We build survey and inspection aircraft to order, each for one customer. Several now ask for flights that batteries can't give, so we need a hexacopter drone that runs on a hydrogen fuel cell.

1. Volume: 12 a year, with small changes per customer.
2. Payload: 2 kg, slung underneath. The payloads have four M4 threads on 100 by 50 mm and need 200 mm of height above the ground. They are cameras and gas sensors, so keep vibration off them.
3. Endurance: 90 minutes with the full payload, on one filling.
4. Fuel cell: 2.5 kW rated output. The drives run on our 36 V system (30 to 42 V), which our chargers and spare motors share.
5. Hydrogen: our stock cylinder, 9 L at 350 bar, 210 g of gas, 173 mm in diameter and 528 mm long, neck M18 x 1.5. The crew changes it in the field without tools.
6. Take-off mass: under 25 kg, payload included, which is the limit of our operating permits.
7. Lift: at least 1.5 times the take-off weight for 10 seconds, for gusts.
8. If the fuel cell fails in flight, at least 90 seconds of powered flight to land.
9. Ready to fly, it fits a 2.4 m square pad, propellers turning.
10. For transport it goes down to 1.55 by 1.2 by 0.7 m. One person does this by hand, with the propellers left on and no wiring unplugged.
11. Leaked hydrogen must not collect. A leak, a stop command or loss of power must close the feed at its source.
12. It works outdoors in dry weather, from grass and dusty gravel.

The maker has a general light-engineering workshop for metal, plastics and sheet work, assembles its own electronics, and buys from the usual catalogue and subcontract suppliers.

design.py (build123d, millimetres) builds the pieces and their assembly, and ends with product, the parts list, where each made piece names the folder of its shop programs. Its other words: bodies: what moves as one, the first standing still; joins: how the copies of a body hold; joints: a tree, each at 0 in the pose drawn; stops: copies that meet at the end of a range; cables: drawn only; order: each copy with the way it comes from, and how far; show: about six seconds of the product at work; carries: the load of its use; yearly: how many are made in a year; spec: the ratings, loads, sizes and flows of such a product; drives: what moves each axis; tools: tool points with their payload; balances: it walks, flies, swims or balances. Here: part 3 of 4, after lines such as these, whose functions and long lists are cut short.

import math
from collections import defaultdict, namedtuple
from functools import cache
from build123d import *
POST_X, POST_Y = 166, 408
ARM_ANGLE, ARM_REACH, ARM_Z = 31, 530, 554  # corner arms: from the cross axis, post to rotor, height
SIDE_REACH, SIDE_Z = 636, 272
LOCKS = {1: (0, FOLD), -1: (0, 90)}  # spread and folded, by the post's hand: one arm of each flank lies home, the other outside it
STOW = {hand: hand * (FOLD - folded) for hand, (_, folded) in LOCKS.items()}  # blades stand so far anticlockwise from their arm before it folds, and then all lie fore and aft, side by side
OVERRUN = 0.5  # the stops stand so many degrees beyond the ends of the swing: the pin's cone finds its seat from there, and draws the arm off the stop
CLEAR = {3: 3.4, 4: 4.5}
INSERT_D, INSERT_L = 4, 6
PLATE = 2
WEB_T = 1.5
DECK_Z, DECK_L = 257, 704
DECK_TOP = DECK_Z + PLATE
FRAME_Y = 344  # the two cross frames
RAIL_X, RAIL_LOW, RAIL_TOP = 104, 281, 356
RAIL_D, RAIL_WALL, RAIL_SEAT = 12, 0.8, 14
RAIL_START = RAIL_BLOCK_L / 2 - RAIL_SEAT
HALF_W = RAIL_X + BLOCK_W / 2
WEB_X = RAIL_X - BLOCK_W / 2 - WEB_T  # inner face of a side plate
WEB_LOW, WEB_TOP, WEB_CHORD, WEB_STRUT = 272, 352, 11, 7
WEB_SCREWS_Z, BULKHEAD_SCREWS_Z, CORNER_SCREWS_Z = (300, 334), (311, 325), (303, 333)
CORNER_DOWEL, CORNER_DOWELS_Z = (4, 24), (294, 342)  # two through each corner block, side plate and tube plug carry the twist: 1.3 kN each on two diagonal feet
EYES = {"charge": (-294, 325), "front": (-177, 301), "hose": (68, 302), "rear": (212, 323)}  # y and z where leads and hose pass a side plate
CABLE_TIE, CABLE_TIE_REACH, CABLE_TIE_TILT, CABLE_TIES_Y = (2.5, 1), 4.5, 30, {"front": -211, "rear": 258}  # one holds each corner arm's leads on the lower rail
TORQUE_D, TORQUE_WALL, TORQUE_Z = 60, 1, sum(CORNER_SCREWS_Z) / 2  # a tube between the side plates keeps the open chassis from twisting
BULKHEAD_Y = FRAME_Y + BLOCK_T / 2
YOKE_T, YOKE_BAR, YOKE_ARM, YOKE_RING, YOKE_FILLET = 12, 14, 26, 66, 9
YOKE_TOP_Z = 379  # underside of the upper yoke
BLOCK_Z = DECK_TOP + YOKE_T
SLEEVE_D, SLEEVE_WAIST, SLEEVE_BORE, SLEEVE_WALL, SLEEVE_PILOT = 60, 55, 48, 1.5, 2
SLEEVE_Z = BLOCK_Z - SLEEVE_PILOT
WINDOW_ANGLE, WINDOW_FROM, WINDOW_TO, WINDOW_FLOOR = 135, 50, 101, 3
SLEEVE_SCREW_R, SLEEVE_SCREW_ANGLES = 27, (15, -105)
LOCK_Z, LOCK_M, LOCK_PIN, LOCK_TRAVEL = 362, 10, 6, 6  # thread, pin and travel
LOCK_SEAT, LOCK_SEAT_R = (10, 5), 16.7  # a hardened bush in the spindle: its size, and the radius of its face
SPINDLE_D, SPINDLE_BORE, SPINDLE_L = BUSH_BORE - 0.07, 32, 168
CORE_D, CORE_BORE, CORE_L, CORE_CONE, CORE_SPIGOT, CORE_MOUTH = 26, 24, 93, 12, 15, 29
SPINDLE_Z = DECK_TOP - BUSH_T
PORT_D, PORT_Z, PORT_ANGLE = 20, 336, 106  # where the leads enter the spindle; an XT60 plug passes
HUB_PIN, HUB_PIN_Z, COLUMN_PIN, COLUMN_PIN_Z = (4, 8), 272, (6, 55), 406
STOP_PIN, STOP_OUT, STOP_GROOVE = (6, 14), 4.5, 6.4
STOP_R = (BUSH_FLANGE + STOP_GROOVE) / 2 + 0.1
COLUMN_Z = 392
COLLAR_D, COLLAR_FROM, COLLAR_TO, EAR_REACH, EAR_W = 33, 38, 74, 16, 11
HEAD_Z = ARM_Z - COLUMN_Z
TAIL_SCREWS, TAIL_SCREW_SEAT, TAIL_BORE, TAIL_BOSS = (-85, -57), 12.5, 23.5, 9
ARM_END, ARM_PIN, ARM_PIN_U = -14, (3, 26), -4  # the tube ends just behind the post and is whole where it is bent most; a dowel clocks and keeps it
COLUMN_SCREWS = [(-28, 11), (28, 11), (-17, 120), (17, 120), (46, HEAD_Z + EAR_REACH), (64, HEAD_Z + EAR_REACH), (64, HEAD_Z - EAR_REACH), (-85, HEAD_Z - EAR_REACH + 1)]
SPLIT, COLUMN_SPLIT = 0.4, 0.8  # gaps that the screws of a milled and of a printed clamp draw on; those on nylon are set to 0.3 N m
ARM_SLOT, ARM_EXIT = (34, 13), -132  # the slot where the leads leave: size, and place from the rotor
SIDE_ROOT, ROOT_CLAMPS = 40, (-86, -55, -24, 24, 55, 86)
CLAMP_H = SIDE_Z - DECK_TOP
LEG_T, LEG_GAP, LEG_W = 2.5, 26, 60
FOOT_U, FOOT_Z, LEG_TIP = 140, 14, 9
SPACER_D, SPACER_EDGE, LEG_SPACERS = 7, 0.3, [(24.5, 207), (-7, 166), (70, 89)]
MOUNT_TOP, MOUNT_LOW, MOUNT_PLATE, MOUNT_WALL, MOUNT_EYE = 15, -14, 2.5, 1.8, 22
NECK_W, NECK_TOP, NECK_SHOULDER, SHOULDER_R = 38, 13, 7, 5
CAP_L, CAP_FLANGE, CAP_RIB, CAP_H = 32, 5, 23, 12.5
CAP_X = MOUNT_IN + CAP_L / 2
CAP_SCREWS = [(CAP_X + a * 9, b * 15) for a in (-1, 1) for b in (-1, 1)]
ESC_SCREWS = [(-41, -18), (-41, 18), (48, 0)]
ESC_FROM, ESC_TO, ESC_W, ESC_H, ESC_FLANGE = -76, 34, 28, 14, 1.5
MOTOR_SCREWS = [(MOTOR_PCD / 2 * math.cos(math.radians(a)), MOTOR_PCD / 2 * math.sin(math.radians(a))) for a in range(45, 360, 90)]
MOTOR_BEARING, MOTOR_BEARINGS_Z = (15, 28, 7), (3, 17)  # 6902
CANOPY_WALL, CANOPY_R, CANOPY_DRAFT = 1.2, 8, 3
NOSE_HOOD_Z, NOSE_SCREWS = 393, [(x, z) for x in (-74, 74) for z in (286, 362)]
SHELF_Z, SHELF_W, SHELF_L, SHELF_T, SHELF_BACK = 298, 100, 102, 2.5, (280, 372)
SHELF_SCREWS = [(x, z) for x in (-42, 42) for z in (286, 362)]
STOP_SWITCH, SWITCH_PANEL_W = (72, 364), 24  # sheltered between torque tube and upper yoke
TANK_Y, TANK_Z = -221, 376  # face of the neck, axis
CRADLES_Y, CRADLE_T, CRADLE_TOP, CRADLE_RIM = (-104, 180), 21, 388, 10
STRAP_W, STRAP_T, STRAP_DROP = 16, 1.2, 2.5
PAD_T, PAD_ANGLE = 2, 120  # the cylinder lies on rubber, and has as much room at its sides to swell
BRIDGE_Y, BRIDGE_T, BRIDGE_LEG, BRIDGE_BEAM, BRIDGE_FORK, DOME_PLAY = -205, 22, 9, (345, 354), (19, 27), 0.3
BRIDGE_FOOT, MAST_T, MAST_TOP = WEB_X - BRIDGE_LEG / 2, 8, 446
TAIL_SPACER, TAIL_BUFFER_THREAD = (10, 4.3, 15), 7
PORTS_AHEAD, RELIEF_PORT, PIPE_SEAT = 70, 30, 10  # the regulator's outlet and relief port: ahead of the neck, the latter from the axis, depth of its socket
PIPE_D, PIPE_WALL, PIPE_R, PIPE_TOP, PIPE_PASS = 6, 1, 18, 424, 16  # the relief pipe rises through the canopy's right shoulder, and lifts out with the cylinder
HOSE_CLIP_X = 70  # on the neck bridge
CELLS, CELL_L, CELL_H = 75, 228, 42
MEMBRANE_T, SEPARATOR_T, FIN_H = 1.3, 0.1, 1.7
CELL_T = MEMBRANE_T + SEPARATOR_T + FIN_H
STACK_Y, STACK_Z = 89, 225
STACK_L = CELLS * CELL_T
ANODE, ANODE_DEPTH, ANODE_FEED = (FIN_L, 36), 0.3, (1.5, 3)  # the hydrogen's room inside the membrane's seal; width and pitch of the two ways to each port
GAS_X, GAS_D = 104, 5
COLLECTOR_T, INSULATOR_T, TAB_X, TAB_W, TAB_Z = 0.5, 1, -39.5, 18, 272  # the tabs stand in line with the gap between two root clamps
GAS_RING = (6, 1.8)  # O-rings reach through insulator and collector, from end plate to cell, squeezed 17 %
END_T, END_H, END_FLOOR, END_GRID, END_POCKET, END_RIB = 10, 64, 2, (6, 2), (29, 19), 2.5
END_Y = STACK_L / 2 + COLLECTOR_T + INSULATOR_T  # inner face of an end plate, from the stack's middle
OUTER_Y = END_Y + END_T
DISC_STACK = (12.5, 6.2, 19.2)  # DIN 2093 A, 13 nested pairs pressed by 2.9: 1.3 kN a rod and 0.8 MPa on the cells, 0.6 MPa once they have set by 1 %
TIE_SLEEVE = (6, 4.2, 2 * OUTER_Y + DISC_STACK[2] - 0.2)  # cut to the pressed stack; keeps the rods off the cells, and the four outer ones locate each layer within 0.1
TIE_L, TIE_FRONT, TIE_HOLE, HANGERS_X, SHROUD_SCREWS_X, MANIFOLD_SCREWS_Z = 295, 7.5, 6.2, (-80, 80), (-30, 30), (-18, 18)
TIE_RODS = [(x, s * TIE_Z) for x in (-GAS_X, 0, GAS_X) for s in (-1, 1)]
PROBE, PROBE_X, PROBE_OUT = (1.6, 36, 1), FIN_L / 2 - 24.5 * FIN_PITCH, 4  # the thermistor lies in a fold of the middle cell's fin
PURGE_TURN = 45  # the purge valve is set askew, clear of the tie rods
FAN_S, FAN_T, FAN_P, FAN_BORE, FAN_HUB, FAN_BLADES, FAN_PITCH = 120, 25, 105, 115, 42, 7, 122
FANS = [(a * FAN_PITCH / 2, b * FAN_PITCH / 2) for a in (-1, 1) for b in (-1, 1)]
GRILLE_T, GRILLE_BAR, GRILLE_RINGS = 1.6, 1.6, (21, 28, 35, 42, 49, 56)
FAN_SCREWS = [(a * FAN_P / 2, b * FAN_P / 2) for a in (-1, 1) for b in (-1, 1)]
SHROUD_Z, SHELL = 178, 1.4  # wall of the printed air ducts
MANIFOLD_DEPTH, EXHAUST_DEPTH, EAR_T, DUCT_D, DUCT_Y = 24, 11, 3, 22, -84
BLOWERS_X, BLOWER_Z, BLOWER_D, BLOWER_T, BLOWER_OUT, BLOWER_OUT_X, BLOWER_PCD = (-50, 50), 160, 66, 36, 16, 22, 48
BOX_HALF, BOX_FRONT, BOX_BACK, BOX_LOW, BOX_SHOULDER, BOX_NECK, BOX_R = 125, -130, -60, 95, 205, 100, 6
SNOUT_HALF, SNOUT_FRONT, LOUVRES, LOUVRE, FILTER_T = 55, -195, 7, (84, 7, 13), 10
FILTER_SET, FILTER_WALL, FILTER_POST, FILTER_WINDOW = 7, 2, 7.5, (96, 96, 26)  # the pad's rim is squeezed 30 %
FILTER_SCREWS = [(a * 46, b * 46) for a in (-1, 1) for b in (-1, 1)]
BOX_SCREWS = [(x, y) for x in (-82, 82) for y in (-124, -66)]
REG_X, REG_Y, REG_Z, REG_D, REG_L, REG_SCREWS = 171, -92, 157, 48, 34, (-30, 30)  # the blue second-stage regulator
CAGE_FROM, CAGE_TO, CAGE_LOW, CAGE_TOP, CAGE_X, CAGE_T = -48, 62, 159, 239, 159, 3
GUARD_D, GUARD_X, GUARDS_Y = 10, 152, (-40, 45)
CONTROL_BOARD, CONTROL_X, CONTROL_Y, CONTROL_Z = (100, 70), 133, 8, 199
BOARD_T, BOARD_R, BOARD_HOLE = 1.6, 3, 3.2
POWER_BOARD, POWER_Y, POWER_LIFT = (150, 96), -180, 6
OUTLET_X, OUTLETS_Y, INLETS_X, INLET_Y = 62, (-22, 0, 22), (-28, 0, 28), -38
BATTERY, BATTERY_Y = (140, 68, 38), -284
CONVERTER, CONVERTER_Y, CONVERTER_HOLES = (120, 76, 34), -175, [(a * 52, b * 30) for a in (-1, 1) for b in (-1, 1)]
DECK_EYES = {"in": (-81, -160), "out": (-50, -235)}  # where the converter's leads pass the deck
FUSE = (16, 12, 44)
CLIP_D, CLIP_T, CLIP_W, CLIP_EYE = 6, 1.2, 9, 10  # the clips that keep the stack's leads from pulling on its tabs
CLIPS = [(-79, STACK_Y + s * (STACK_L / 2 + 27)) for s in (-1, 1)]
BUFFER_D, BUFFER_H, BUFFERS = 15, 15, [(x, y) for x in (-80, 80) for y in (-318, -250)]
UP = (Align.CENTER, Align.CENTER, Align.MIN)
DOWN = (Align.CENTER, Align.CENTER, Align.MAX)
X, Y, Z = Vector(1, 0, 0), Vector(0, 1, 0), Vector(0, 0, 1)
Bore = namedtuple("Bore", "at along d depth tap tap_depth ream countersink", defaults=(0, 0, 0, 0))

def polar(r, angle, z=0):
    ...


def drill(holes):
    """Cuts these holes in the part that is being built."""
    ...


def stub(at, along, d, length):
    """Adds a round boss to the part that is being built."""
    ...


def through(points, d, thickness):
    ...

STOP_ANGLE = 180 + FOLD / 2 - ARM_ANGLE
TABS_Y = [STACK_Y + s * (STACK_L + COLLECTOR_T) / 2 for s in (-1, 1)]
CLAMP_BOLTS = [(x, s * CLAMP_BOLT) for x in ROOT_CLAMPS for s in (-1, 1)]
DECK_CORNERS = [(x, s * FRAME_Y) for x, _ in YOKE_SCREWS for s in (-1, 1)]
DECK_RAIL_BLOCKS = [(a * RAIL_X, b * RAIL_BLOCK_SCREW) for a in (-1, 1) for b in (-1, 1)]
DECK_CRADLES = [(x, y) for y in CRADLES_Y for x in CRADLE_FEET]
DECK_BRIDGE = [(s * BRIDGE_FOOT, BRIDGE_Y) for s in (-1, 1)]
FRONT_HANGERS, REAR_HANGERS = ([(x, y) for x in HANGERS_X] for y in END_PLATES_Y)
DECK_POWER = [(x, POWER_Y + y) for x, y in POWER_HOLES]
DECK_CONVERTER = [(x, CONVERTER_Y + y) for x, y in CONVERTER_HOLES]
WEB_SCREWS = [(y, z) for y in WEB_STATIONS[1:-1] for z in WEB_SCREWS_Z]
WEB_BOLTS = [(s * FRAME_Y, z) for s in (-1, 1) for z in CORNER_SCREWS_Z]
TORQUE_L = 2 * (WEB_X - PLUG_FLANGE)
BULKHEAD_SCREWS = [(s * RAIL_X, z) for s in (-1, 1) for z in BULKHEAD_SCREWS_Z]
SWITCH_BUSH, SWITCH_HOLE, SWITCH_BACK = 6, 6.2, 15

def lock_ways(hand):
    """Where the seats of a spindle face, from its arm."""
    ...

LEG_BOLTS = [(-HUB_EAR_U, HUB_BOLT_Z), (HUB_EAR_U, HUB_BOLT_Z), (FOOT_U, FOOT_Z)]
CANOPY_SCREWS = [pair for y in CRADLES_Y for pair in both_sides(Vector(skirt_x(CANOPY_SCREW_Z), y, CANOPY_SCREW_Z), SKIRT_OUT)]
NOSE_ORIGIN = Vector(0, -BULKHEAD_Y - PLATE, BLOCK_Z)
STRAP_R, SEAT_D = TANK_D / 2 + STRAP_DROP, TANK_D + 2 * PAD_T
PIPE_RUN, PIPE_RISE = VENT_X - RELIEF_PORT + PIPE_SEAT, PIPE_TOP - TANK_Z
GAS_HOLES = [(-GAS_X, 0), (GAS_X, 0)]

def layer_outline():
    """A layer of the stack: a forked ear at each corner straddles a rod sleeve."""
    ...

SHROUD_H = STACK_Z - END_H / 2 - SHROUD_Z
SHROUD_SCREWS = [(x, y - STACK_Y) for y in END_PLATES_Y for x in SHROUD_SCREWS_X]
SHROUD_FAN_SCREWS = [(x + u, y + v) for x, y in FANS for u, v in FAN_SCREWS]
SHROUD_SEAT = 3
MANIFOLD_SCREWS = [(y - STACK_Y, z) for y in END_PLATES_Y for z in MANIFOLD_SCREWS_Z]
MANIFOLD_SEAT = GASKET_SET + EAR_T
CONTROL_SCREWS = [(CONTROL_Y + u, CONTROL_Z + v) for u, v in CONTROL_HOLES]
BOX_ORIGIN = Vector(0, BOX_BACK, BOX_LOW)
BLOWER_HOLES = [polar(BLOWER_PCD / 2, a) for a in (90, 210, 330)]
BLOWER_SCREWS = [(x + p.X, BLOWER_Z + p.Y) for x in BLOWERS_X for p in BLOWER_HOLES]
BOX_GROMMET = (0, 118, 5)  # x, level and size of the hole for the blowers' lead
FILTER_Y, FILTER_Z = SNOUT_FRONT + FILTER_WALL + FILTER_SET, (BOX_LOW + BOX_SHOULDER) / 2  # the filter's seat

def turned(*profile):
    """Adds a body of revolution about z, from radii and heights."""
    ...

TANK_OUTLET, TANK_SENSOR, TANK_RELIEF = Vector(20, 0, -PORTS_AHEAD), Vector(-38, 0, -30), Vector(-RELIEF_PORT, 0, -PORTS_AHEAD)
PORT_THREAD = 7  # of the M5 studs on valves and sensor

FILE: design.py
def make_tank_regulator():
    """Screws into the neck, with hand valve, excess-flow valve, fill port, relief device, gauge and pressure sensor."""
    with BuildPart() as part:
        turned((0, 18), (9, 18), (9, 0), (19, 0), (19, -46), (15, -50), (15, -85), (11, -89), (0, -89))
        stub((0, 0, TANK_OUTLET.Z), X, 14, TANK_OUTLET.X)
        stub((0, 0, TANK_SENSOR.Z), -X, 16, -TANK_SENSOR.X)
        stub((0, 0, TANK_RELIEF.Z), -X, 12, -TANK_RELIEF.X)
        stub((0, 0, -18), X, 13, 40)
        stub((0, 0, -24), -Y, 9, 24)
        stub((0, -24, -24), -Y, 25, 10)
        drill([Bore(TANK_OUTLET, -X, 5, PORT_THREAD + 2), Bore(TANK_RELIEF, X, PIPE_D, PIPE_SEAT)])
    return part.part


PIPE_CAP = (PIPE_D + 1.6, 8)


def make_pipe_cap():
    """Keeps rain out of the relief pipe until the gas blows it off; the pipe ends on z = 0."""
    with BuildPart() as part:
        stub((0, 0, 1), -Z, *PIPE_CAP)
        fillet(part.edges().group_by(Axis.Z)[-1], 1)
        drill([Bore((0, 0, 0), -Z, PIPE_D - 0.1, PIPE_CAP[1])])
    return part.part


CONVERTER_IN, CONVERTER_OUT = Vector(-CONVERTER[0] / 2, DECK_EYES["in"][1] - CONVERTER_Y, -22), Vector(DECK_EYES["out"][0], -CONVERTER[1] / 2, -22)


def make_converter():
    """A finned case that hangs from z = 0. The stack's leads enter its right end and the bus's leave its front."""
    length, width, height = CONVERTER
    with BuildPart() as part:
        Box(length, width, height, align=DOWN)
        fillet(part.edges().filter_by(Axis.Z), 3)
        with Locations((0, 0, -height)):
            with GridLocations(0, 8, 1, 8):
                Box(length, 6, 7, align=UP, mode=Mode.SUBTRACT)
        drill(Bore((x, y, 0), -Z, 3, 8) for x, y in CONVERTER_HOLES)
    return part.part


def make_tank_strap():
    with BuildPart() as part:
        with BuildSketch(Plane.XZ):
            Circle(STRAP_R + STRAP_T)
            Circle(STRAP_R, mode=Mode.SUBTRACT)
        extrude(amount=STRAP_W / 2, both=True)
    return part.part


def make_seat_pad():
    """As it lies in the cradle; the origin is on the cylinder's axis."""
    with BuildPart() as part:
        with BuildSketch(Plane.XY):
            with Locations((SEAT_D / 2 - PAD_T / 2, 0)):
                Rectangle(PAD_T, CRADLE_T)
        revolve(axis=Axis.Y, revolution_arc=PAD_ANGLE)
    return part.part


def make_tail_buffer():
    with BuildPart() as part:
        Cylinder(BUFFER_D / 2, BUFFER_H, align=UP)
        fillet(part.edges().group_by(Axis.Z)[-1], 1.5)
        drill([Bore((0, 0, 0), Z, 4, TAIL_BUFFER_THREAD)])
    return part.part


LEAK_SENSOR = (14, 22, 10)


def make_leak_sensor():
    with BuildPart() as part:
        Box(*LEAK_SENSOR, align=UP)
        stub((0, 4, LEAK_SENSOR[2]), Z, 9, 6)
    return part.part


def make_battery():
    with BuildPart() as part:
        Box(*BATTERY, align=UP)
        fillet(part.edges().filter_by(Axis.Z), 4)
    return part.part


def make_battery_strap():
    with BuildPart() as part:
        with BuildSketch(Plane.YZ):
            with Locations((0, (BATTERY[2] - PLATE) / 2)):
                RectangleRounded(BATTERY[1] + 2 * STRAP_T, BATTERY[2] + PLATE + 2 * STRAP_T, STRAP_T)
                Rectangle(BATTERY[1], BATTERY[2] + PLATE, mode=Mode.SUBTRACT)
        extrude(amount=STRAP_W / 2, both=True)
    return part.part


def make_membrane():
    """Membrane, catalyst and diffusion layers in a raised seal, on a ribbed steel foil that leads the reaction air along the cell."""
    with BuildPart() as part:
        extrude(layer_outline(), amount=MEMBRANE_T)
        with BuildSketch(Plane.XY.offset(MEMBRANE_T)):
            Rectangle(*ANODE)
            with GridLocations(0, ANODE_FEED[1], 1, 2):
                Rectangle(2 * GAS_X, ANODE_FEED[0])
        extrude(amount=-ANODE_DEPTH, mode=Mode.SUBTRACT)
        with Locations(*[(0, s * CELL_H / 4, 0.6) for s in (-1, 1)]):
            Box(CELL_L, CELL_H / 4, 0.5, mode=Mode.SUBTRACT)
        drill(through(GAS_HOLES, GAS_D, MEMBRANE_T))
    return part.part


def make_fan_frame():
    """The outlet face lies on z = 0."""
    with BuildPart() as part:
        with BuildSketch():
            RectangleRounded(FAN_S, FAN_S, 6)
            Circle(FAN_BORE / 2, mode=Mode.SUBTRACT)
        extrude(amount=FAN_T)
        with BuildSketch():
            Circle(FAN_HUB / 2)
            Rectangle(FAN_BORE + 2, 4.4)
            Rectangle(4.4, FAN_BORE + 2)
        extrude(amount=3.4)
        stub((0, 0, 0), Z, 8, 18)
        drill(through(FAN_SCREWS, 4.3, FAN_T))
    return part.part


def make_fan_rotor():
    with BuildPart() as blade:
        for r, lean, chord in ((FAN_HUB / 2 - 3, 48, 22), (FAN_BORE / 2 - 5, 28, 36)):
            with BuildSketch(Plane.YZ.offset(r)):
                with Locations((0, FAN_T / 2 + 1.5)):
                    Rectangle(chord, 1.4, rotation=lean)
        loft()
    with BuildPart() as part:
        turned((4.05, 3.5), (FAN_HUB / 2, 3.5), (FAN_HUB / 2, FAN_T - 2), (FAN_HUB / 2 - 1.5, FAN_T - 0.5), (0, FAN_T - 0.5), (0, 18.1), (4.05, 18.1))
        with PolarLocations(0, FAN_BLADES):
            add(blade.part)
    return part.part


BLOWER_OUT_Z = BOX_BACK - SHELL - DUCT_Y


def make_blower():
    """Its back lies on z = 0; air enters along z and leaves along +y."""
    with BuildPart() as part:
        Cylinder(BLOWER_D / 2, BLOWER_T, align=UP)
        fillet(part.edges().group_by(Axis.Z)[-1], 8)
        stub((0, 0, BLOWER_T), Z, 26, 6)
        stub((BLOWER_OUT_X, 0, BLOWER_OUT_Z), Y, BLOWER_OUT, STACK_Z - BLOWER_Z - DUCT_D / 2 - 1)
        drill([Bore((0, 0, BLOWER_T + 6), -Z, 22, 6 + BLOWER_T / 2), Bore((0, 0, BLOWER_OUT_Z - 6), Z, BLOWER_D - 12, 12),
               Bore((BLOWER_OUT_X, 0, BLOWER_OUT_Z), Y, BLOWER_OUT - 3, BLOWER_D), *[Bore(p, Z, 3, 8) for p in BLOWER_HOLES]])
    return part.part


VALVE_PORT, VALVE_LEADS = Vector(0, -18, 13), Vector(-38, 0, 9)


def make_valve():
    """Its banjo bolt screws into a port, so that it can be set toward its hose."""
    with BuildPart() as part:
        stub((0, 0, 0), -Z, 5, PORT_THREAD)
        Cylinder(9, 18, align=UP)
        stub((0, 0, VALVE_PORT.Z), -Y, 9, -VALVE_PORT.Y)
        stub((0, 0, VALVE_LEADS.Z), -X, 15, -VALVE_LEADS.X)
        drill([Bore((0, 0, -PORT_THREAD), Z, 2.5, PORT_THREAD + VALVE_PORT.Z), Bore(VALVE_PORT, Y, 2.5, -VALVE_PORT.Y + 1)])
    return part.part


RELIEF_L, SENSOR_L = 28, 15


def port_fitting(length):
    """A capsule on a hexagon, whose stud screws into an end plate; the gas reaches its poppet or diaphragm."""
    with BuildPart() as part:
        with BuildSketch():
            RegularPolygon(6, 6, major_radius=False)
        extrude(amount=5)
        stub((0, 0, 0), Z, 11, length)
        stub((0, 0, 0), -Z, 5, PORT_THREAD)
        drill([Bore((0, 0, -PORT_THREAD), Z, 2.5, PORT_THREAD + 5)])
    return part.part


def make_relief_valve():
    return port_fitting(RELIEF_L)


def make_anode_sensor():
    return port_fitting(SENSOR_L)


def make_thermistor():
    """A flat, insulated probe; its lead leaves at y = 0."""
    with BuildPart() as part:
        Box(*PROBE, align=(Align.CENTER, Align.MAX, Align.MIN))
    return part.part


REG_INLET, REG_OUTLET = Vector(6, REG_L / 2 + 6, -15), Vector(15, REG_L / 2 + 6, -6)


def make_line_regulator():
    """The second stage, on a foot that is screwed to the air box; its axis is y."""
    foot = BOX_HALF - REG_X
    with BuildPart() as part:
        stub((0, -REG_L / 2, 0), Y, REG_D, REG_L)
        fillet(part.edges().filter_by(GeomType.CIRCLE), 4)
        stub((0, -REG_L / 2, 0), -Y, 33, 10)
        fillet(part.edges().group_by(Axis.Y)[0], 3)
        stub((0, -REG_L / 2 - 10, 0), -Y, 9, 2)
        stub((foot, 0, 0), X, 28, -foot)
        stub((0, 6, 0), X, 17, REG_D / 2 + 12)
        for port in (REG_INLET, REG_OUTLET):
            stub((port.X, 0, port.Z), Y, 10, port.Y)
        with BuildSketch(Plane.YZ.offset(foot)):
            SlotCenterToCenter(REG_SCREWS[1] - REG_SCREWS[0], 14, rotation=90)
        extrude(amount=3)
        drill(Bore((foot, 0, z), X, CLEAR[3], 3) for z in REG_SCREWS)
    return part.part


COUPLING_L, HOSE_SEAT = 36, 12


def make_hose_coupling():
    with BuildPart() as part:
        turned((3, 0), (5.5, 0), (5.5, 2), (4, 2), (4, 3), (6.5, 3), (6.5, COUPLING_L - 3), (4, COUPLING_L - 3), (4, COUPLING_L - 2), (5.5, COUPLING_L - 2), (5.5, COUPLING_L), (3, COUPLING_L),
               (3, COUPLING_L - HOSE_SEAT), (1.5, COUPLING_L - HOSE_SEAT), (1.5, HOSE_SEAT), (3, HOSE_SEAT))
    return part.part


AUTOPILOT, GNSS, RADIO = (90, 40, 14), (46, 16), (44, 24, 12)


def make_autopilot():
    with BuildPart() as part:
        Box(*AUTOPILOT, align=UP)
        Box(38, 38, 31, align=UP)
        fillet(part.edges().filter_by(Axis.Z), 2)
    return part.part


def make_gnss():
    with BuildPart() as part:
        Cylinder(GNSS[0] / 2, GNSS[1], align=UP)
        fillet(part.edges().group_by(Axis.Z)[-1], 6)
    return part.part


def make_radio():
    with BuildPart() as part:
        Box(RADIO[0], RADIO[1] - 4, RADIO[2], align=UP)
        stub((RADIO[0] / 2, 0, RADIO[2] - 2.5), X, 4, 12)
    return part.part


def make_stop_switch():
    """Its shoulder lies on z = 0, against the back of the panel."""
    with BuildPart() as part:
        Box(13, 11.5, 10, align=DOWN)
        Box(10, 5.5, SWITCH_BACK, align=DOWN)
        stub((0, 0, 0), Z, SWITCH_BUSH, 8)
        stub((0, 0, 8), Z, 5, 12)
    return part.part


def make_switch_nut():
    with BuildPart() as part:
        with BuildSketch():
            RegularPolygon(4.5, 6, major_radius=False)
            Circle(SWITCH_BUSH / 2, mode=Mode.SUBTRACT)
        extrude(amount=2)
    return part.part


def make_buffer():
    with BuildPart() as part:
        Cylinder(BUFFER_D / 2, BUFFER_H, align=UP)
        drill([Bore((0, 0, 0), Z, 4, 5), Bore((0, 0, BUFFER_H), -Z, 4, 5)])
    return part.part


def make_fuse():
    with BuildPart() as part:
        Box(*FUSE, align=UP)
        fillet(part.edges().filter_by(Axis.Z), 3)
    return part.part


def make_grommet(panel, hole, bore, flange, lip):
    """The panel's outer face lies on z = 0."""
    with BuildPart() as part:
        turned((bore / 2, lip), (flange / 2, lip), (flange / 2, 0), (hole / 2, 0), (hole / 2, -panel), (flange / 2, -panel), (flange / 2, -panel - lip), (bore / 2, -panel - lip))
        fillet([*part.edges().group_by(Axis.Z)[0], *part.edges().group_by(Axis.Z)[-1]], lip / 4)
    return part.part


def make_cable_tie():
    """As it lies round a rail, whose axis is z, and the leads beside it along x."""
    with BuildPart() as part:
        with BuildSketch():
            with Locations((CABLE_TIE_REACH / 2, 0)):
                SlotCenterToCenter(CABLE_TIE_REACH, RAIL_D + 2 * CABLE_TIE[1])
                SlotCenterToCenter(CABLE_TIE_REACH, RAIL_D, mode=Mode.SUBTRACT)
        extrude(amount=CABLE_TIE[0] / 2, both=True)
        with Locations((CABLE_TIE_REACH + RAIL_D / 2, 0, 0)):
            Box(3.6, 5, 4.7, align=(Align.MIN, Align.CENTER, Align.CENTER))
    return part.part


def make_cable_clip():
    """A loop round a lead that runs along y; the origin is under its screw."""
    with BuildPart() as part:
        with BuildSketch(Plane.XZ):
            with Locations((-CLIP_EYE, 0)):
                Rectangle(CLIP_EYE + CLIP_W / 2, 2 * CLIP_T, align=Align.MIN)
            with Locations((-CLIP_EYE, CLIP_D / 2 + CLIP_T)):
                Circle(CLIP_D / 2 + CLIP_T)
                Circle(CLIP_D / 2, mode=Mode.SUBTRACT)
        extrude(amount=CLIP_W / 2, both=True)
        drill(through([(0, 0)], CLEAR[3], 2 * CLIP_T))
    return part.part


LUG_T, LUG_BARREL = 1.2, Vector(0, 18, 4)


def make_cable_lug():
    with BuildPart() as part:
        with BuildSketch():
            with Locations((0, 4)):
                SlotCenterToCenter(8, 10, rotation=90)
        extrude(amount=LUG_T)
        stub((0, 9, LUG_BARREL.Z), Y, 7.6, LUG_BARREL.Y - 9)
        drill(through([(0, 0)], 4.3, LUG_T))
    return part.part


BOOT_WALL, BOOT_SKIRT, BOOT_INSIDE = 1, 12, (-7.2, 8)


def make_boot(up):
    """Stretched over a collector's tab, its screw and its nut. It has the lug's origin, and its crown is toward x times up."""
    with BuildPart() as part:
        for wall, mode in ((BOOT_WALL, Mode.ADD), (0, Mode.SUBTRACT)):
            r = TAB_W / 2 - 0.1 + wall
            with BuildSketch(Plane.XY.offset(BOOT_INSIDE[0] - wall)):
                Circle(r)
                with Locations((-up * BOOT_SKIRT / 2, 0)):
                    Rectangle(BOOT_SKIRT, 2 * r)
            extrude(amount=BOOT_INSIDE[1] - BOOT_INSIDE[0] + 2 * wall, mode=mode)
        with Locations((up * (5.2 - BOOT_SKIRT), 0, 0)):
            Box(2 * BOOT_SKIRT, TAB_W, BOOT_INSIDE[1], align=(Align.CENTER, Align.MIN, Align.MIN), mode=Mode.SUBTRACT)
    return part.part


# ================================================================ fasteners
def make_screw(standard, d, length):
    head = {("ISO4762", 3): (5.5, 3, 2.5), ("ISO4762", 4): (7, 4, 3), ("ISO7380", 3): (5.7, 1.65, 2), ("ISO7380", 4): (7.6, 2.2, 2.5),
            ("ISO10642", 3): (6.72, 0, 2), ("TAPPING", 2.9): (5.5, 2.4, 1.8), ("TAPPING", 3.5): (6.7, 2.8, 2.2)}
    (across, high, key), r = head[standard, d], d / 2
    rim = {"ISO4762": [(across / 2, 0), (across / 2, high - 0.3), (across / 2 - 0.3, high)],
           "ISO10642": [(across / 2, 0)]}.get(standard, [(across / 2, 0), (across / 2, 0.25 * high), (0.42 * across, 0.65 * high), (0.26 * across, high)])
    tip = (0.3, 0.8 * d) if standard == "TAPPING" else (r - 0.35, 0.35)
    with BuildPart() as part:
        turned((0, -length), (tip[0], -length), (r, tip[1] - length), (r, r - across / 2 if standard == "ISO10642" else 0), *rim, (0, high))
        with BuildSketch(Plane.XY.offset(high)):
            RegularPolygon(key / 2, 6, major_radius=False)
        extrude(amount=-0.4 * d, mode=Mode.SUBTRACT)
    return part.part


THUMB_SCREW = (3, 6)


def make_thumb_screw():
    d, length = THUMB_SCREW
    with BuildPart() as part:
        turned((0, -length), (d / 2 - 0.35, -length), (d / 2, 0.35 - length), (d / 2, 0), (3, 0), (3, 5), (6, 5), (6, 7.2), (5.7, 7.5), (0, 7.5))
    return part.part


def make_nut(d, locking):
    flats, high, whole = {3: (5.5, 2.4, 4), 4: (7, 3.2, 5)}[d]
    with BuildPart() as part:
        with BuildSketch():
            RegularPolygon(flats / 2, 6, major_radius=False)
        extrude(amount=high)
        if locking:
            Cylinder(0.47 * flats, whole, align=UP)
        Cylinder(d / 2, whole, align=UP, mode=Mode.SUBTRACT)
    return part.part


def make_ring(outside, bore, length, align=UP):
    with BuildPart() as part:
        Cylinder(outside / 2, length, align=align)
        Cylinder(bore / 2, length, align=align, mode=Mode.SUBTRACT)
    return part.part


def make_o_ring(bore, cord):
    with BuildPart() as part:
        Torus((bore + cord) / 2, cord / 2)
    return part.part


def make_pin(d, length, align=UP):
    with BuildPart() as part:
        Cylinder(d / 2, length, align=align)
        chamfer(part.edges().filter_by(GeomType.CIRCLE), 0.1 * d)
    return part.part


# ================================================================ where each copy goes, and in which order
PLACES, BODIES = defaultdict(list), {"frame": []}
JOINS, JOINTS, STOPS, DRIVES, CABLES = [], [], [], [], []
FASTENERS = {}


def frame(at, z_dir, x_dir=None):
    return Location(Plane(origin=Vector(at), x_dir=x_dir, z_dir=Vector(z_dir)))


def listed(vector):
    return [round(v, 3) for v in vector]


class Bench:
    """The steps of one assembly, in its own coordinates."""

    def __init__(self, at=Location(), body="frame", steps=None):
        self.at, self.body, self.steps = at, body, [] if steps is None else steps

    def point(self, p):
        return (self.at * Pos(Vector(p))).position

    def way(self, v):
        return self.point(v) - self.at.position

    def moved(self, at=Location(), body=None):
        return Bench(self.at * at, body or self.body, self.steps)

    def copy(self, piece, place, body=None):
        PLACES[piece].append(self.at * place)
        name = f"{piece}-{len(PLACES[piece])}"
        BODIES.setdefault(body or self.body, []).append(name)
        return name

    def step(self, names, way=Z, travel=30, **words):
        self.steps.append({"put": names, **(words or {"from": listed(self.way(way)), "travel": travel})})
        return names

    def put(self, piece, place, way=Z, travel=30, **words):
        return self.step([self.copy(piece, place)], way, travel, **words)[0]

    def fit(self, size, points, way, x_dir=None, travel=None, **words):
        """Standard parts that bear on these points, with their heads toward way."""
        standard, thread = size.split()
        kind = {"ISO4032": "Nut", "ISO10511": "Lock nut", "ISO7089": "Washer", "INSERT": "Insert", "ISO2338": "Dowel", "ROD": "Tie rod", "ORING": "O-ring",
                "ISO7380": "Button screw", "ISO10642": "Countersunk screw", "TAPPING": "Tapping screw", "ISO4762": "Cap screw"}[standard]
        FASTENERS[piece := f"{kind} {thread}"] = size
        length = float(thread.partition("x")[2] or 10)
        return self.step([self.copy(piece, frame(p, way, x_dir)) for p in points], way, travel or length + 3, **words)

    def aside(self):
        return Bench(self.at, self.body)

    def bring(self, name, group, way, travel):
        self.steps.append({"group": name, "steps": group.steps})
        self.step(["@" + name], way, travel)


def join(how, one, *others):
    JOINS.extend([one, other, how] for other in others)


line = Bench()
ENDS = (Location(), Rot(0, 0, 180))  # front, rear
POSTS = {"front left": (1, -1), "rear left": (1, 1), "rear right": (-1, 1), "front right": (-1, -1)}
TURNS = {"front left": -1, "left": 1, "rear left": -1, "rear right": 1, "right": -1, "front right": 1}  # 1 is anticlockwise from above
REST = {name: {"rear left": 7, "front right": 3}.get(name, 0) for name in TURNS}

# ---- chassis
deck = line.put("Deck", Pos(0, 0, DECK_Z))
lower_yokes = [line.put("Lower yoke", end * Pos(0, -FRAME_Y, DECK_TOP)) for end in ENDS]
rail_blocks = {s: line.put("Rail block", Pos(s * RAIL_X, 0, DECK_TOP) * ENDS[s < 0]) for s in (-1, 1)}
line.fit("ISO7380 M3x8", [(x, y, DECK_Z) for x, y in DECK_RAIL_BLOCKS], -Z)
blocks, low_rails = {}, {}
for name, (sx, sy) in POSTS.items():
    rails = [line.put("Rail", frame((sx * RAIL_X, sy * RAIL_START, z), sy * Y), sy * Y, RAIL_SEAT + 4) for z in (RAIL_LOW, RAIL_TOP)]
    blocks[name], low_rails[name] = line.put("Corner block", Pos(sx * RAIL_X, sy * FRAME_Y, BLOCK_Z) * ENDS[sy > 0], sy * Y), rails[0]
    join("glue", blocks[name], *rails)
    join("glue", rail_blocks[sx], *rails)
line.fit("ISO4762 M4x25", [(x, y, DECK_Z) for x, y in DECK_CORNERS], -Z)
for s, eyes in ((-1, ("front", "rear")), (1, EYES)):
    plate = line.put("Side plate", frame((s * (WEB_X + WEB_T / 2) - WEB_T / 2, 0, WEB_LOW), X, Y), -s * X)
    join("snap", plate, *line.step([line.copy("Side grommet", frame((s * (WEB_X + WEB_T), *EYES[eye]), s * X)) for eye in eyes], -s * X, 10))
    line.fit("ISO7380 M3x8", [(s * WEB_X, 0, z) for z in WEB_SCREWS_Z[:1 if s > 0 else 2]], -s * X)
join("snap", deck, *line.step([line.copy("Deck grommet", Pos(x, y, DECK_TOP)) for x, y in DECK_EYES.values()], -Z, 10))
brace = line.aside()
torque_tube = brace.put("Torque tube", frame((-TORQUE_L / 2, FRAME_Y, TORQUE_Z), X))
join("glue", torque_tube, *[brace.put("Tube plug", frame((s * WEB_X, FRAME_Y, TORQUE_Z), -s * X, Z), s * X) for s in (-1, 1)])
line.bring("torque tube", brace, Y, TORQUE_D)
for name, (sx, sy) in POSTS.items():  # the dowels' holes are reamed through block, plate and plug together
    join("press", blocks[name], *line.fit("ISO2338 %dx%d" % CORNER_DOWEL, [(sx * (HALF_W - CORNER_DOWEL[1]), sy * FRAME_Y, z) for z in CORNER_DOWELS_Z], sx * X))
for s in (-1, 1):
    line.fit("ISO7380 M4x25", [(s * HALF_W, y, z) for y, z in WEB_BOLTS], s * X)
    line.fit("ISO10511 M4", [(s * WEB_X, -FRAME_Y, z) for z in CORNER_SCREWS_Z], -s * X, Y)
line.put("Bulkhead", frame((0, -BULKHEAD_Y, BLOCK_Z), -Y, X), -Y)
line.fit("ISO7380 M3x8", [(x, -BULKHEAD_Y - PLATE, z) for x, z in BULKHEAD_SCREWS], -Y)

# ---- post bearings: x points away from the chassis
posts = {name: line.moved(Pos(sx * POST_X, sy * POST_Y, 0) * ENDS[sx < 0]) for name, (sx, sy) in POSTS.items()}
hands = {name: -sx * sy for name, (sx, sy) in POSTS.items()}
for name, post in posts.items():
    post.put("Post sleeve " + "AB"[hands[name] < 0], Pos(0, 0, SLEEVE_Z) * Rot(0, 0, hands[name] * WINDOW_ANGLE))
upper_yokes = [line.put("Upper yoke", end * Pos(0, -FRAME_Y, YOKE_TOP_Z)) for end in ENDS]
line.fit("ISO7380 M4x20", [(x, y, YOKE_TOP_Z + YOKE_T) for x, y in DECK_CORNERS], Z)
stop_pins = {}
for name, post in posts.items():
    rear = POSTS[name][1] > 0
    post.fit("ISO10642 M3x16", [polar(SLEEVE_SCREW_R, hands[name] * angle, YOKE_TOP_Z + YOKE_T) for angle in SLEEVE_SCREW_ANGLES], Z)
    stop_pins[name], = post.fit("ISO2338 %dx%d" % STOP_PIN, [polar(STOP_R, hands[name] * STOP_ANGLE, DECK_TOP - STOP_OUT + STOP_PIN[1])], -Z)
    join("press", upper_yokes[rear], post.put("Bush", Pos(0, 0, YOKE_TOP_Z + YOKE_T)))
    join("press", lower_yokes[rear], post.put("Bush", frame((0, 0, DECK_TOP), -Z), -Z), stop_pins[name])

# ---- side arms
SIDES = {"left": 1, "right": -1}
under = [line.put("Root saddle", Pos(x, 0, SIDE_Z), Y, 60) for x in ROOT_CLAMPS]
line.fit("ISO7380 M3x6", [(x, y, DECK_Z) for x, y in CLAMP_BOLTS], -Z)
joiner = line.put("Arm joiner", frame((0, 0, SIDE_Z), X, -Z), Z, 100)
join("glue", joiner, line.put("Slot liner", frame((0, 0, SIDE_Z), Y, X), -Y))
side_arms = {s: line.put("Side arm", Pos(0, 0, SIDE_Z) * ENDS[s < 0], s * X, HALF_W) for s in SIDES.values()}
for s, tube in side_arms.items():
    join("glue", tube, line.put("Slot liner", Pos(s * (SIDE_REACH + ARM_EXIT), 0, SIDE_Z), -Z))
over = [line.put("Root cap", Pos(x, 0, SIDE_Z) * Rot(180, 0, 0)) for x in ROOT_CLAMPS]
for x, *halves in zip(ROOT_CLAMPS, under, over):
    join("clamp", joiner if abs(x) < SIDE_ROOT else side_arms[1 if x > 0 else -1], *halves)
line.fit("ISO7380 M3x5", [(x, 0, SIDE_Z + CLAMP_H) for x in ROOT_CLAMPS], Z)
line.fit("ISO4762 M3x20", [(x, y, SIDE_Z + CLAMP_H) for x, y in CLAMP_BOLTS], Z)

# ---- cable clips and cradles
SIDE_CLIP = frame((WEB_X, 0, WEB_SCREWS_Z[1]), -X, Z)
line.put("Cable clip", SIDE_CLIP, -X)
line.moved(SIDE_CLIP).fit("ISO7380 M3x10", [(0, 0, 2 * CLIP_T)], Z)
for x, y in CLIPS:
    line.put("Board spacer", Pos(x, y, DECK_TOP))
    line.put("Cable clip", Pos(x, y, DECK_TOP + POWER_LIFT))
line.fit("ISO7380 M3x16", [(x, y, DECK_TOP + POWER_LIFT + 2 * CLIP_T) for x, y in CLIPS], Z)
line.fit("ISO10511 M3", [(x, y, DECK_Z) for x, y in CLIPS], -Z)
cradles = [line.put("Cradle", Pos(0, y, DECK_TOP), Z, 100) for y in CRADLES_Y]
line.fit("TAPPING 2.9x9.5", [(x, y, DECK_Z) for x, y in DECK_CRADLES], -Z)
for s in (-1, 1):
    line.fit("TAPPING 2.9x9.5", [(s * (WEB_X + WEB_T), y, z) for y, z in WEB_SCREWS if y in CRADLES_Y], s * X)
for y, cradle in zip(CRADLES_Y, cradles):
    join("glue", cradle, line.put("Seat pad", Pos(0, y, TANK_Z) * Rot(0, 90 - PAD_ANGLE / 2, 0)))
for at, out in CANOPY_SCREWS:
    join("press", cradles[CRADLES_Y.index(at.Y)], *line.fit(f"INSERT M3x{INSERT_L}", [at - out * CANOPY_WALL], out))

# ---- legs, spindles, columns and corner arms: x points out along the arm
pods, arms = {}, {}
stowed = {name: TURNS[name] * (STOW[hands[name]] - REST[name]) for name in POSTS}
for name, post in posts.items():
    hand, colour = hands[name], "Black" if name == "front right" else "White"
    arms[name] = swing = post.moved(Rot(0, 0, -hand * ARM_ANGLE), name + " arm")
    leg = swing.aside()
    hub = leg.put("Leg hub " + "AB"[hand < 0], Pos(0, 0, SPINDLE_Z))
    spindle = leg.put("Spindle " + "AB"[hand < 0], Pos(0, 0, SPINDLE_Z))
    join("glue", spindle, hub, leg.put("Post core", Pos(0, 0, SPINDLE_Z + SPINDLE_L)))
    seats = [leg.put("Lock seat", frame(way * LOCK_SEAT_R + Z * LOCK_Z, way), way, 10) for way in lock_ways(hand)]
    join("press", spindle, *seats)
    for s in (-1, 1):
        join("press", hub, *leg.fit("ISO2338 %dx%d" % HUB_PIN, [(0, s * (SPINDLE_D / 2 - 0.15 - HUB_PIN[1]), HUB_PIN_Z)], s * Y))
    leg.put("Leg plate", frame((0, -LEG_GAP / 2, 0), -Y, X), -Y)
    leg.step([leg.copy("Leg spacer", frame((u, -LEG_GAP / 2, z), Y)) for u, z in LEG_SPACERS], Y)
    leg.fit("ISO7380 M3x10", [(u, -LEG_GAP / 2 - LEG_T, z) for u, z in LEG_SPACERS], -Y)
    leg.put("Foot", Pos(FOOT_U, 0, 0), -Z)
    leg.put("Leg plate", frame((0, LEG_GAP / 2 + LEG_T, 0), -Y, X), Y, 40)
    leg.fit("ISO7380 M3x10", [(u, LEG_GAP / 2 + LEG_T, z) for u, z in LEG_SPACERS], Y)
    leg.fit("ISO7380 M4x40", [(u, LEG_GAP / 2 + LEG_T, z) for u, z in LEG_BOLTS], Y)
    leg.fit("ISO10511 M4", [(u, -LEG_GAP / 2 - LEG_T, z) for u, z in LEG_BOLTS], -Y, X)
    swing.bring(name + " leg", leg, -Z, SPINDLE_L + CORE_L + 10)
    port, window = swing.way(polar(1, hand * PORT_ANGLE)), post.way(polar(1, hand * WINDOW_ANGLE))
    join("glue", spindle, swing.put("Port liner", frame((0, 0, PORT_Z), polar(-1, hand * PORT_ANGLE), Z), path=[listed(port * 4.5), listed(window * 45)]))
    join("press", spindle, *swing.fit("ISO2338 %dx%d" % COLUMN_PIN, [(0, -COLUMN_PIN[1] / 2, COLUMN_PIN_Z)], Y))
    halves = [swing.put(colour + " column nut half", Pos(0, 0, COLUMN_Z), Y)]
    lined = swing.aside()
    tube = lined.put("Corner arm", Pos(0, 0, ARM_Z))
    join("glue", tube, lined.put("Slot liner", Pos(ARM_REACH + ARM_EXIT, 0, ARM_Z), -Z), lined.put("End liner", frame((ARM_END, 0, ARM_Z), X), -X))
    join("press", tube, *lined.fit("ISO2338 %dx%d" % ARM_PIN, [(ARM_PIN_U, -ARM_PIN[1] / 2, ARM_Z)], Y))
    swing.bring(name + " tube", lined, -Y, 30)
    halves.append(swing.put(colour + " column screw half", Pos(0, 0, COLUMN_Z), -Y))
    for size, places, seat in (("ISO4762 M3x16", COLUMN_SCREWS, EAR_W / 2), ("ISO4762 M3x30", [(u, HEAD_Z) for u in TAIL_SCREWS], TAIL_SCREW_SEAT)):
        swing.fit(size, [(u, -seat, COLUMN_Z + z) for u, z in places], -Y)
        swing.fit("ISO10511 M3", [(u, seat, COLUMN_Z + z) for u, z in places], Y, X, 25)
    join("clamp", tube, *halves)
    seat = frame((SLEEVE_D / 2, 0, LOCK_Z), X)
    flank_rotors = {other + " rotor": turn for other, turn in stowed.items() if POSTS[other][0] == POSTS[name][0]}
    lock = post.step([post.copy("Lock body", seat), post.copy("Lock pin", seat, name + " lock")], X)
    JOINTS += [{"name": name + " lock", "type": "slide", "on": "frame", "moves": name + " lock", "at": listed(post.point(seat.position)), "axis": listed(post.way(X)), "range": [0, LOCK_TRAVEL], "holds_by": lock},
               {"name": name + " fold", "type": "hinge", "on": "frame", "moves": swing.body, "at": listed(post.point(Z * LOCK_Z)), "axis": [0, 0, hand], "range": [-OVERRUN, LOCKS[hand][1] + OVERRUN],
                "after": {name + " lock": LOCK_TRAVEL, **flank_rotors}, "holds_by": [lock[1], seats[0]]}]
    STOPS += [{"joint": name + " fold", "at": at, "between": [hub, stop_pins[name]]} for at in (-OVERRUN, LOCKS[hand][1] + OVERRUN)]
    pods[name] = swing.moved(Pos(ARM_REACH, 0, ARM_Z)), tube
for name, s in SIDES.items():
    pods[name] = line.moved(ENDS[s < 0] * Pos(SIDE_REACH, 0, SIDE_Z)), side_arms[s]

# ---- motor pods
PHASE_PLUG = Vector(-14, -4, -42)

for name, (pod, tube) in pods.items():
    drive = pod.aside()
    mount = drive.put("Motor mount", Location())
    seat = Pos(0, 0, MOUNT_TOP)
    motor = drive.step([drive.copy("Motor base", seat), drive.copy("Motor winding", seat), *[drive.copy("Motor bearing", seat * Pos(0, 0, z)) for z in MOTOR_BEARINGS_Z],
                        drive.copy("Motor bell", seat * Rot(0, 0, REST[name]), name + " rotor")])
    drive.fit("ISO4762 M4x8", [(x, y, MOUNT_TOP - MOUNT_PLATE) for x, y in MOTOR_SCREWS], -Z, travel=30)
    pod.bring(name + " drive", drive, Z, 40)
    pod.fit("ISO7380 M3x5", [(CAP_X, 0, NECK_TOP)], Z)
    join("clamp", tube, mount, pod.put("Mount cap", Pos(CAP_X, 0, 0), -Z))
    pod.fit("ISO4762 M3x12", [(x, y, -SPLIT / 2 - CAP_FLANGE) for x, y in CAP_SCREWS], -Z)
    pod.put("Speed controller", Pos(0, 0, MOUNT_LOW), -Z)
    pod.fit("ISO7380 M3x6", [(x, y, MOUNT_LOW - ESC_FLANGE) for x, y in ESC_SCREWS], -Z, travel=16)
    pod.put("Phase plug", frame(PHASE_PLUG, -X, Y), -Z)
    JOINTS.append({"name": name + " rotor", "type": "hinge", "on": pod.body, "moves": name + " rotor", "at": listed(pod.point(seat.position)), "axis": [0, 0, TURNS[name]]})
    # 100 rpm/V is 0.095 N m/A: 21 A for good, 36 A for three minutes, 3,300 rpm under load on the bus
    DRIVES.append({"joint": name + " rotor", "by": [motor[1], motor[-1]], "rated": 2.0, "peak": 3.4, "speed": 3300 * 6, "brake": False})

# ---- fuel cell, stacked on its rod sleeves from the front end plate aft
stack = line.moved(Pos(0, STACK_Y, STACK_Z))
cell = stack.aside()


def layer(y, aft=True):
    """A plate that stands upright across the stack with its underside at y."""
    return frame((0, y, 0), Y, -X) if aft else frame((0, y, 0), -Y, X)


def thread_on(piece, y, *places):
    """Copies of one layer slide down the rod sleeves."""
    return cell.step([cell.copy(piece, place) for place in places or [layer(y)]], Y, math.ceil(TIE_SLEEVE[2] - OUTER_Y - y) + 5)


cell.put("End plate", layer(-END_Y, False), Y)
cell.step([cell.copy("Rod sleeve", frame((x, -OUTER_Y, z), Y)) for x, z in TIE_RODS], Y, END_T + 5)
thread_on("Insulator", -END_Y)
plus, = thread_on("Collector", -STACK_L / 2, layer(-STACK_L / 2, False))
RING_Y, WASHER_T = (STACK_L / 2 + END_Y) / 2, 0.8
cell.fit("ORING %gx%g" % GAS_RING, [(x, -RING_Y, z) for x, z in GAS_HOLES], Y)
for k in range(CELLS):
    y = k * CELL_T - STACK_L / 2
    back = y + MEMBRANE_T + SEPARATOR_T
    thread_on("Membrane assembly", y)
    separator, = thread_on("Separator plate", y + MEMBRANE_T)
    if k == CELLS // 2:
        probe = cell.moved(layer(back) * Pos(-PROBE_X, CELL_H / 2 + PROBE_OUT, 0))
        join("glue", separator, probe.put("Thermistor", Location(), Z, 5))
    thread_on("Cooling fin", back)
    thread_on("Port seal", back, *[layer(back) * end for end in ENDS])
minus, = thread_on("Collector", STACK_L / 2, layer(STACK_L / 2 + COLLECTOR_T, False))
thread_on("Insulator", END_Y - INSULATOR_T)
cell.fit("ORING %gx%g" % GAS_RING, [(x, RING_Y, z) for x, z in GAS_HOLES], Y)
thread_on("End plate", END_Y)
cell.step([cell.copy("Disc spring stack", frame((x, OUTER_Y, z), Y)) for x, z in TIE_RODS], Y)
cell.fit(f"ROD M4x{TIE_L}", [(x, TIE_L - TIE_FRONT - OUTER_Y, z) for x, z in TIE_RODS], Y)
for s, seat in ((-1, OUTER_Y), (1, OUTER_Y + DISC_STACK[2])):
    cell.fit("ISO7089 M4", [(x, s * seat, z) for x, z in TIE_RODS], s * Y)
    cell.fit("ISO10511 M4", [(x, s * (seat + WASHER_T), z) for x, z in TIE_RODS], s * Y, X)
supply, purge = (cell.moved(layer(s * OUTER_Y, s > 0) * Pos(GAS_X, 0, 0) * Rot(0, 0, turn)) for s, turn in ((-1, 0), (1, PURGE_TURN)))
supply.put("Supply valve", Location())
purge.put("Purge valve", Location())
gauge, relief = (cell.moved(layer(s * OUTER_Y, s > 0) * Pos(-GAS_X, 0, 0)) for s in (-1, 1))  # the relief valve is on the supply's gallery, the sensor on the purge's
gauge.put("Anode sensor", Location())
relief.put("Relief valve", Location())
shroud = cell.moved(Pos(0, 0, SHROUD_Z - STACK_Z))
shroud.put("Fan shroud", Location(), -Z)
shroud.fit("ISO4762 M3x8", [(x, y, SHROUD_H - SHROUD_SEAT) for x, y in SHROUD_SCREWS], -Z, travel=25)
for k, (x, y) in enumerate(FANS, 1):
    fan = shroud.step([shroud.copy("Fan frame", Pos(x, y, -FAN_T)), shroud.copy("Fan rotor", Pos(x, y, -FAN_T), f"fan {k}")], -Z)
    JOINTS.append({"name": f"fan {k}", "type": "hinge", "on": "frame", "moves": f"fan {k}", "at": listed(shroud.point((x, y, -FAN_T))), "axis": [0, 0, 1]})
    DRIVES.append({"joint": f"fan {k}", "by": fan, "rated": 0.014, "peak": 0.02, "speed": 4500 * 6, "brake": False})
shroud.step([shroud.copy("Fan guard", Pos(x, y, -FAN_T - GRILLE_T)) for x, y in FANS], -Z)
shroud.fit("TAPPING 3.5x38", [(x, y, -FAN_T - GRILLE_T) for x, y in SHROUD_FAN_SCREWS], -Z)
for s, piece in ((-1, "Inlet manifold"), (1, "Exhaust manifold")):
    flank = cell.moved(ENDS[s < 0] * Pos(CELL_L / 2, 0, 0))
    trough = flank.aside()
    join("glue", trough.put(piece, Location()), trough.put("Manifold gasket", frame((0, 0, 0), X, Y), -X, 5))
    flank.bring(piece.lower(), trough, X, 20)
    flank.fit("ISO7380 M3x10", [(MANIFOLD_SEAT, y, z) for y, z in MANIFOLD_SCREWS], X)
cage = Bench(steps=cell.steps)
controller = cage.put("Controller board", frame((CONTROL_X, CONTROL_Y, CONTROL_Z), X, Y), X)
cage.fit("TAPPING 2.9x9.5", [(CONTROL_X + BOARD_T, y, z) for y, z in CONTROL_SCREWS], X)
cage.step([cage.copy("Guard post", Pos(GUARD_X, y, CAGE_LOW)) for y in GUARDS_Y], X)
cage.fit("ISO7380 M3x10", [(GUARD_X, y, CAGE_TOP + CAGE_T) for y in GUARDS_Y], Z)
cage.fit("ISO7380 M3x10", [(GUARD_X, y, CAGE_LOW - CAGE_T) for y in GUARDS_Y], -Z)
line.bring("fuel cell", cell, -Z, 60)
line.fit("ISO7380 M4x8", [(x, y, DECK_TOP) for x, y in FRONT_HANGERS + REAR_HANGERS], Z)
lugs, OUT_OF_BAY = [], [0, 0, 150]
for y, toward, collector, colour in zip(TABS_Y, (-1, 1), (plus, minus), ("Red", "Black")):
    lugs.append(line.moved(frame((TAB_X, y + toward * COLLECTOR_T / 2, TAB_Z), toward * Y, -toward * Z)))
    lugs[-1].put("Cable lug", Location(), Z, 8)
    lugs[-1].fit("ISO10511 M4", [(0, 0, -COLLECTOR_T)], -Z, X, path=[OUT_OF_BAY])
    lugs[-1].fit("ISO7380 M4x8", [(0, 0, LUG_T)], Z)
    join("clamp", collector, lugs[-1].put(colour + " terminal boot", Location(), -toward * X))

# ---- converter and air box
converter = line.moved(Pos(0, CONVERTER_Y, DECK_Z))
converter.put("Converter", Location(), -Z)
line.fit("ISO7380 M3x8", [(x, y, DECK_TOP) for x, y in DECK_CONVERTER], Z)
air = line.aside()
air_box = air.put("Air box", Pos(BOX_ORIGIN))
snout = air.moved(frame((0, FILTER_Y, FILTER_Z), -Y, X))
join("press", air_box, *snout.fit(f"INSERT M3x{INSERT_L}", [(u, v, 0) for u, v in FILTER_SCREWS], Z))
join("snap", air_box, air.put("Grommet", frame((BOX_GROMMET[0], BOX_BACK, BOX_GROMMET[1]), Y), Y, 10))
for x in BLOWERS_X:
    air.put("Blower", frame((x, BOX_BACK - SHELL, BLOWER_Z), -Y, X), path=[[0, 0, -20], [-0.65 * x, 0, 0], [0, -50, 0], [-0.35 * x, 0, 0], [0, -90, 0]])
air.fit("ISO7380 M3x8", [(x, BOX_BACK, z) for x, z in BLOWER_SCREWS], Y)
join("glue", air_box, *air.step([air.copy("Outlet seal", Pos(x + BLOWER_OUT_X, DUCT_Y, BOX_SHOULDER)) for x in BLOWERS_X], Z, 60))
cap = snout.aside()
cap.put("Filter cap", Location())
cap.put("Air filter", Pos(0, 0, FILTER_SET - FILTER_T), -Z, 15)
snout.bring("filter", cap, Z, 20)
snout.fit("ISO7380 M3x16", [(u, v, FILTER_SET + FILTER_WALL) for u, v in FILTER_SCREWS], Z)
air.put("Line regulator", Pos(REG_X, REG_Y, REG_Z), X)
air.fit("TAPPING 2.9x9.5", [(BOX_HALF + 3, REG_Y, REG_Z + z) for z in REG_SCREWS], X)
line.bring("air supply", air, -Z, 60)
line.fit("TAPPING 2.9x9.5", [(x, y, DECK_TOP) for x, y in BOX_SCREWS], Z)

# ---- avionics and nose
shelf = line.put("Avionics shelf", Pos(NOSE_ORIGIN), -Y)
line.fit("TAPPING 2.9x9.5", [(x, -BULKHEAD_Y, z) for x, z in SHELF_SCREWS], Y, path=[[0, 30, 0], OUT_OF_BAY])
AUTOPILOT_AT, GNSS_AT, RADIO_AT = Vector(0, -384, SHELF_Z), Vector(0, -429, SHELF_Z), Vector(0, NOSE_ORIGIN.Y - SHELF_T, 361)
join("glue", shelf, line.put("Autopilot", Pos(AUTOPILOT_AT)), line.put("Satellite receiver", Pos(GNSS_AT)), line.put("Radio", frame(RADIO_AT, -Y, X), -Y))
shell = line.aside()
join("press", shell.put("Nose", Pos(NOSE_ORIGIN)), *shell.fit(f"INSERT M3x{INSERT_L}", [(x, NOSE_ORIGIN.Y, z) for x, z in NOSE_SCREWS], Y))
line.bring("nose", shell, -Y, 130)
line.fit("ISO7380 M3x8", [(x, -BULKHEAD_Y, z) for x, z in NOSE_SCREWS], Y, path=[[0, 30, 0], OUT_OF_BAY])
SWITCH_AT = Vector(STOP_SWITCH[0], BULKHEAD_Y, STOP_SWITCH[1])
panel = line.aside()
panel.put("Switch panel", frame((0, BULKHEAD_Y + PLATE, BLOCK_Z), -Y, X))
panel.put("Stop switch", frame(SWITCH_AT, Y, Z), -Y)
panel.put("Switch nut", frame(SWITCH_AT + Y * PLATE, Y, Z), Y)
line.bring("stop switch", panel, Y, 50)
line.fit("ISO7380 M3x8", [(RAIL_X, BULKHEAD_Y + PLATE, z) for z in BULKHEAD_SCREWS_Z], Y)

# ---- power board, battery and payload plate
POWER_Z = DECK_TOP + POWER_LIFT
SOCKET_Z = POWER_Z + BOARD_T
line.step([line.copy("Board spacer", Pos(x, y, DECK_TOP)) for x, y in DECK_POWER])
power = line.aside()
power_board = power.put("Power board", Pos(0, POWER_Y, POWER_Z))
OUTLETS = {name: Vector(s * OUTLET_X, POWER_Y + y, SOCKET_Z) for side, s in SIDES.items() for name, y in zip((side, "rear " + side, "front " + side), OUTLETS_Y)}
INLETS = {name: Vector(x, POWER_Y + INLET_Y, SOCKET_Z) for name, x in zip(("converter", "battery", "charge"), INLETS_X)}
join("solder", power_board, *power.step([power.copy("Outlet plug", frame(at, Z, Y)) for at in OUTLETS.values()]), *power.step([power.copy("Inlet plug", Pos(at)) for at in INLETS.values()]))
line.bring("power board", power, Z, 140)
line.fit("ISO7380 M3x16", [(x, y, SOCKET_Z) for x, y in DECK_POWER], Z)
line.fit("ISO10511 M3", [(x, y, DECK_Z) for x, y in DECK_POWER], -Z)
line.step([line.copy("Rubber buffer", Pos(x, y, DECK_Z - BUFFER_H)) for x, y in BUFFERS], -Z)
line.fit("ISO7380 M4x6", [(x, y, DECK_TOP) for x, y in BUFFERS], Z)
battery = line.put("Battery", Pos(0, BATTERY_Y, DECK_TOP), Z, 140)
FUSE_AT = Vector(-24, BATTERY_Y + 24, DECK_TOP + BATTERY[2] + FUSE[1] / 2)
join("glue", battery, line.put("Fuse", frame(FUSE_AT, -X, Y), Z, 100))  # taped to the pack
strap = line.put("Battery strap", Pos(0, BATTERY_Y, DECK_TOP), in_place="tied")
join("tie", strap, battery, deck)
PAYLOAD_Z = DECK_Z - BUFFER_H - PLATE
payload = line.put("Payload plate", Pos(0, BATTERY_Y, PAYLOAD_Z), -Z)
line.fit("ISO7380 M4x6", [(x, y, PAYLOAD_Z) for x, y in BUFFERS], -Z)

# ---- plugs and couplings that hang on their leads
ARM_PLUGS = {name: frame((sx * 126, -250, 273), -Y, Z) if sy < 0 else frame((sx * 150, 322, 291), (0, 1, 0.5), (0, -0.5, 1)) for name, (sx, sy) in POSTS.items()}
CHARGE_PLUG = frame((148, -272, 207), (0.15, 0.4, -1), (1, -0.375, 0))
COUPLINGS = [frame((216, -34, 107), (0.2, 1, -0.1)), frame((226, 28, 112), (-0.1, 0.35, 1))]
PULSE_ASIDE = 12
for place in ARM_PLUGS.values():
    line.put("Arm plug", place, X * math.copysign(1, place.position.X))
    line.put("Pulse plug", place * Pos(PULSE_ASIDE, 0, 0), X * math.copysign(1, place.position.X))
ties = {name: line.moved(frame((sx * RAIL_X, CABLE_TIES_Y[name.split()[0]], RAIL_LOW), -sx * Y, sx * X) * Rot(0, 0, CABLE_TIE_TILT)) for name, (sx, _) in POSTS.items()}
for name, tie in ties.items():
    join("tie", tie.put("Cable tie", Location(), in_place="tied"), low_rails[name])
line.put("Charge plug", CHARGE_PLUG, X)
for place in COUPLINGS:
    line.put("Hose coupling", place, X)

# ---- the cylinder's stops, the cylinder, canopy and propellers
bridge = line.put("Neck bridge", Pos(0, BRIDGE_Y, DECK_TOP), Z, 140)
line.fit("TAPPING 2.9x9.5", [(x, y, DECK_Z) for x, y in DECK_BRIDGE], -Z)
for s in (-1, 1):
    line.fit("TAPPING 2.9x9.5", [(s * (WEB_X + WEB_T), BRIDGE_Y, z) for z in WEB_SCREWS_Z], s * X)
BRIDGE_CLIP = Pos(HOSE_CLIP_X, BRIDGE_Y, BRIDGE_BEAM[1]) * ENDS[1]
line.put("Cable clip", BRIDGE_CLIP)
line.moved(BRIDGE_CLIP).fit("TAPPING 2.9x9.5", [(0, 0, 2 * CLIP_T)], Z)
sniffer = line.moved(frame((-BRIDGE_FORK[1], BRIDGE_Y - (BRIDGE_T - MAST_T) / 2, MAST_TOP - LEAK_SENSOR[1] / 2), -X, -Y))
join("glue", bridge, sniffer.put("Leak sensor", Location()))
tail = line.moved(frame((0, FRAME_Y - YOKE_BAR / 2, YOKE_TOP_Z + YOKE_T / 2), -Y))
tail.fit("ISO7380 M4x35", [(0, 0, -YOKE_BAR)], -Z)
tail.put("Buffer spacer", Location())
tail.put("Tail buffer", Pos(0, 0, TAIL_SPACER[2]))
TANK_AT = frame((0, TANK_Y, TANK_Z), Y, X)
store = line.aside()
tank = store.put("Hydrogen cylinder", TANK_AT)
tank_regulator = store.put("Tank regulator", TANK_AT, -Y)
shut_off = store.moved(frame(store.moved(TANK_AT).point(TANK_OUTLET), X, Z))
shut_off.put("Tank valve", Location())
vent = store.moved(Pos(store.moved(TANK_AT).point(TANK_RELIEF + X * PIPE_SEAT)))
pipe = vent.put("Relief pipe", Location(), -X)
join("crimp", pipe, tank_regulator)  # by the ferrules of a compression fitting
join("press", pipe, vent.put("Pipe cap", Pos(-PIPE_RUN, 0, PIPE_RISE)))
line.bring("hydrogen store", store, Z, 120)
NECK_PLUGS = frame((-38, -230, 338), (-20, -9, 0), (9, -20, 0)), frame((52, -240, 346), (0, -51, -22), X)  # of pressure sensor and tank valve, parted by hand to change the cylinder
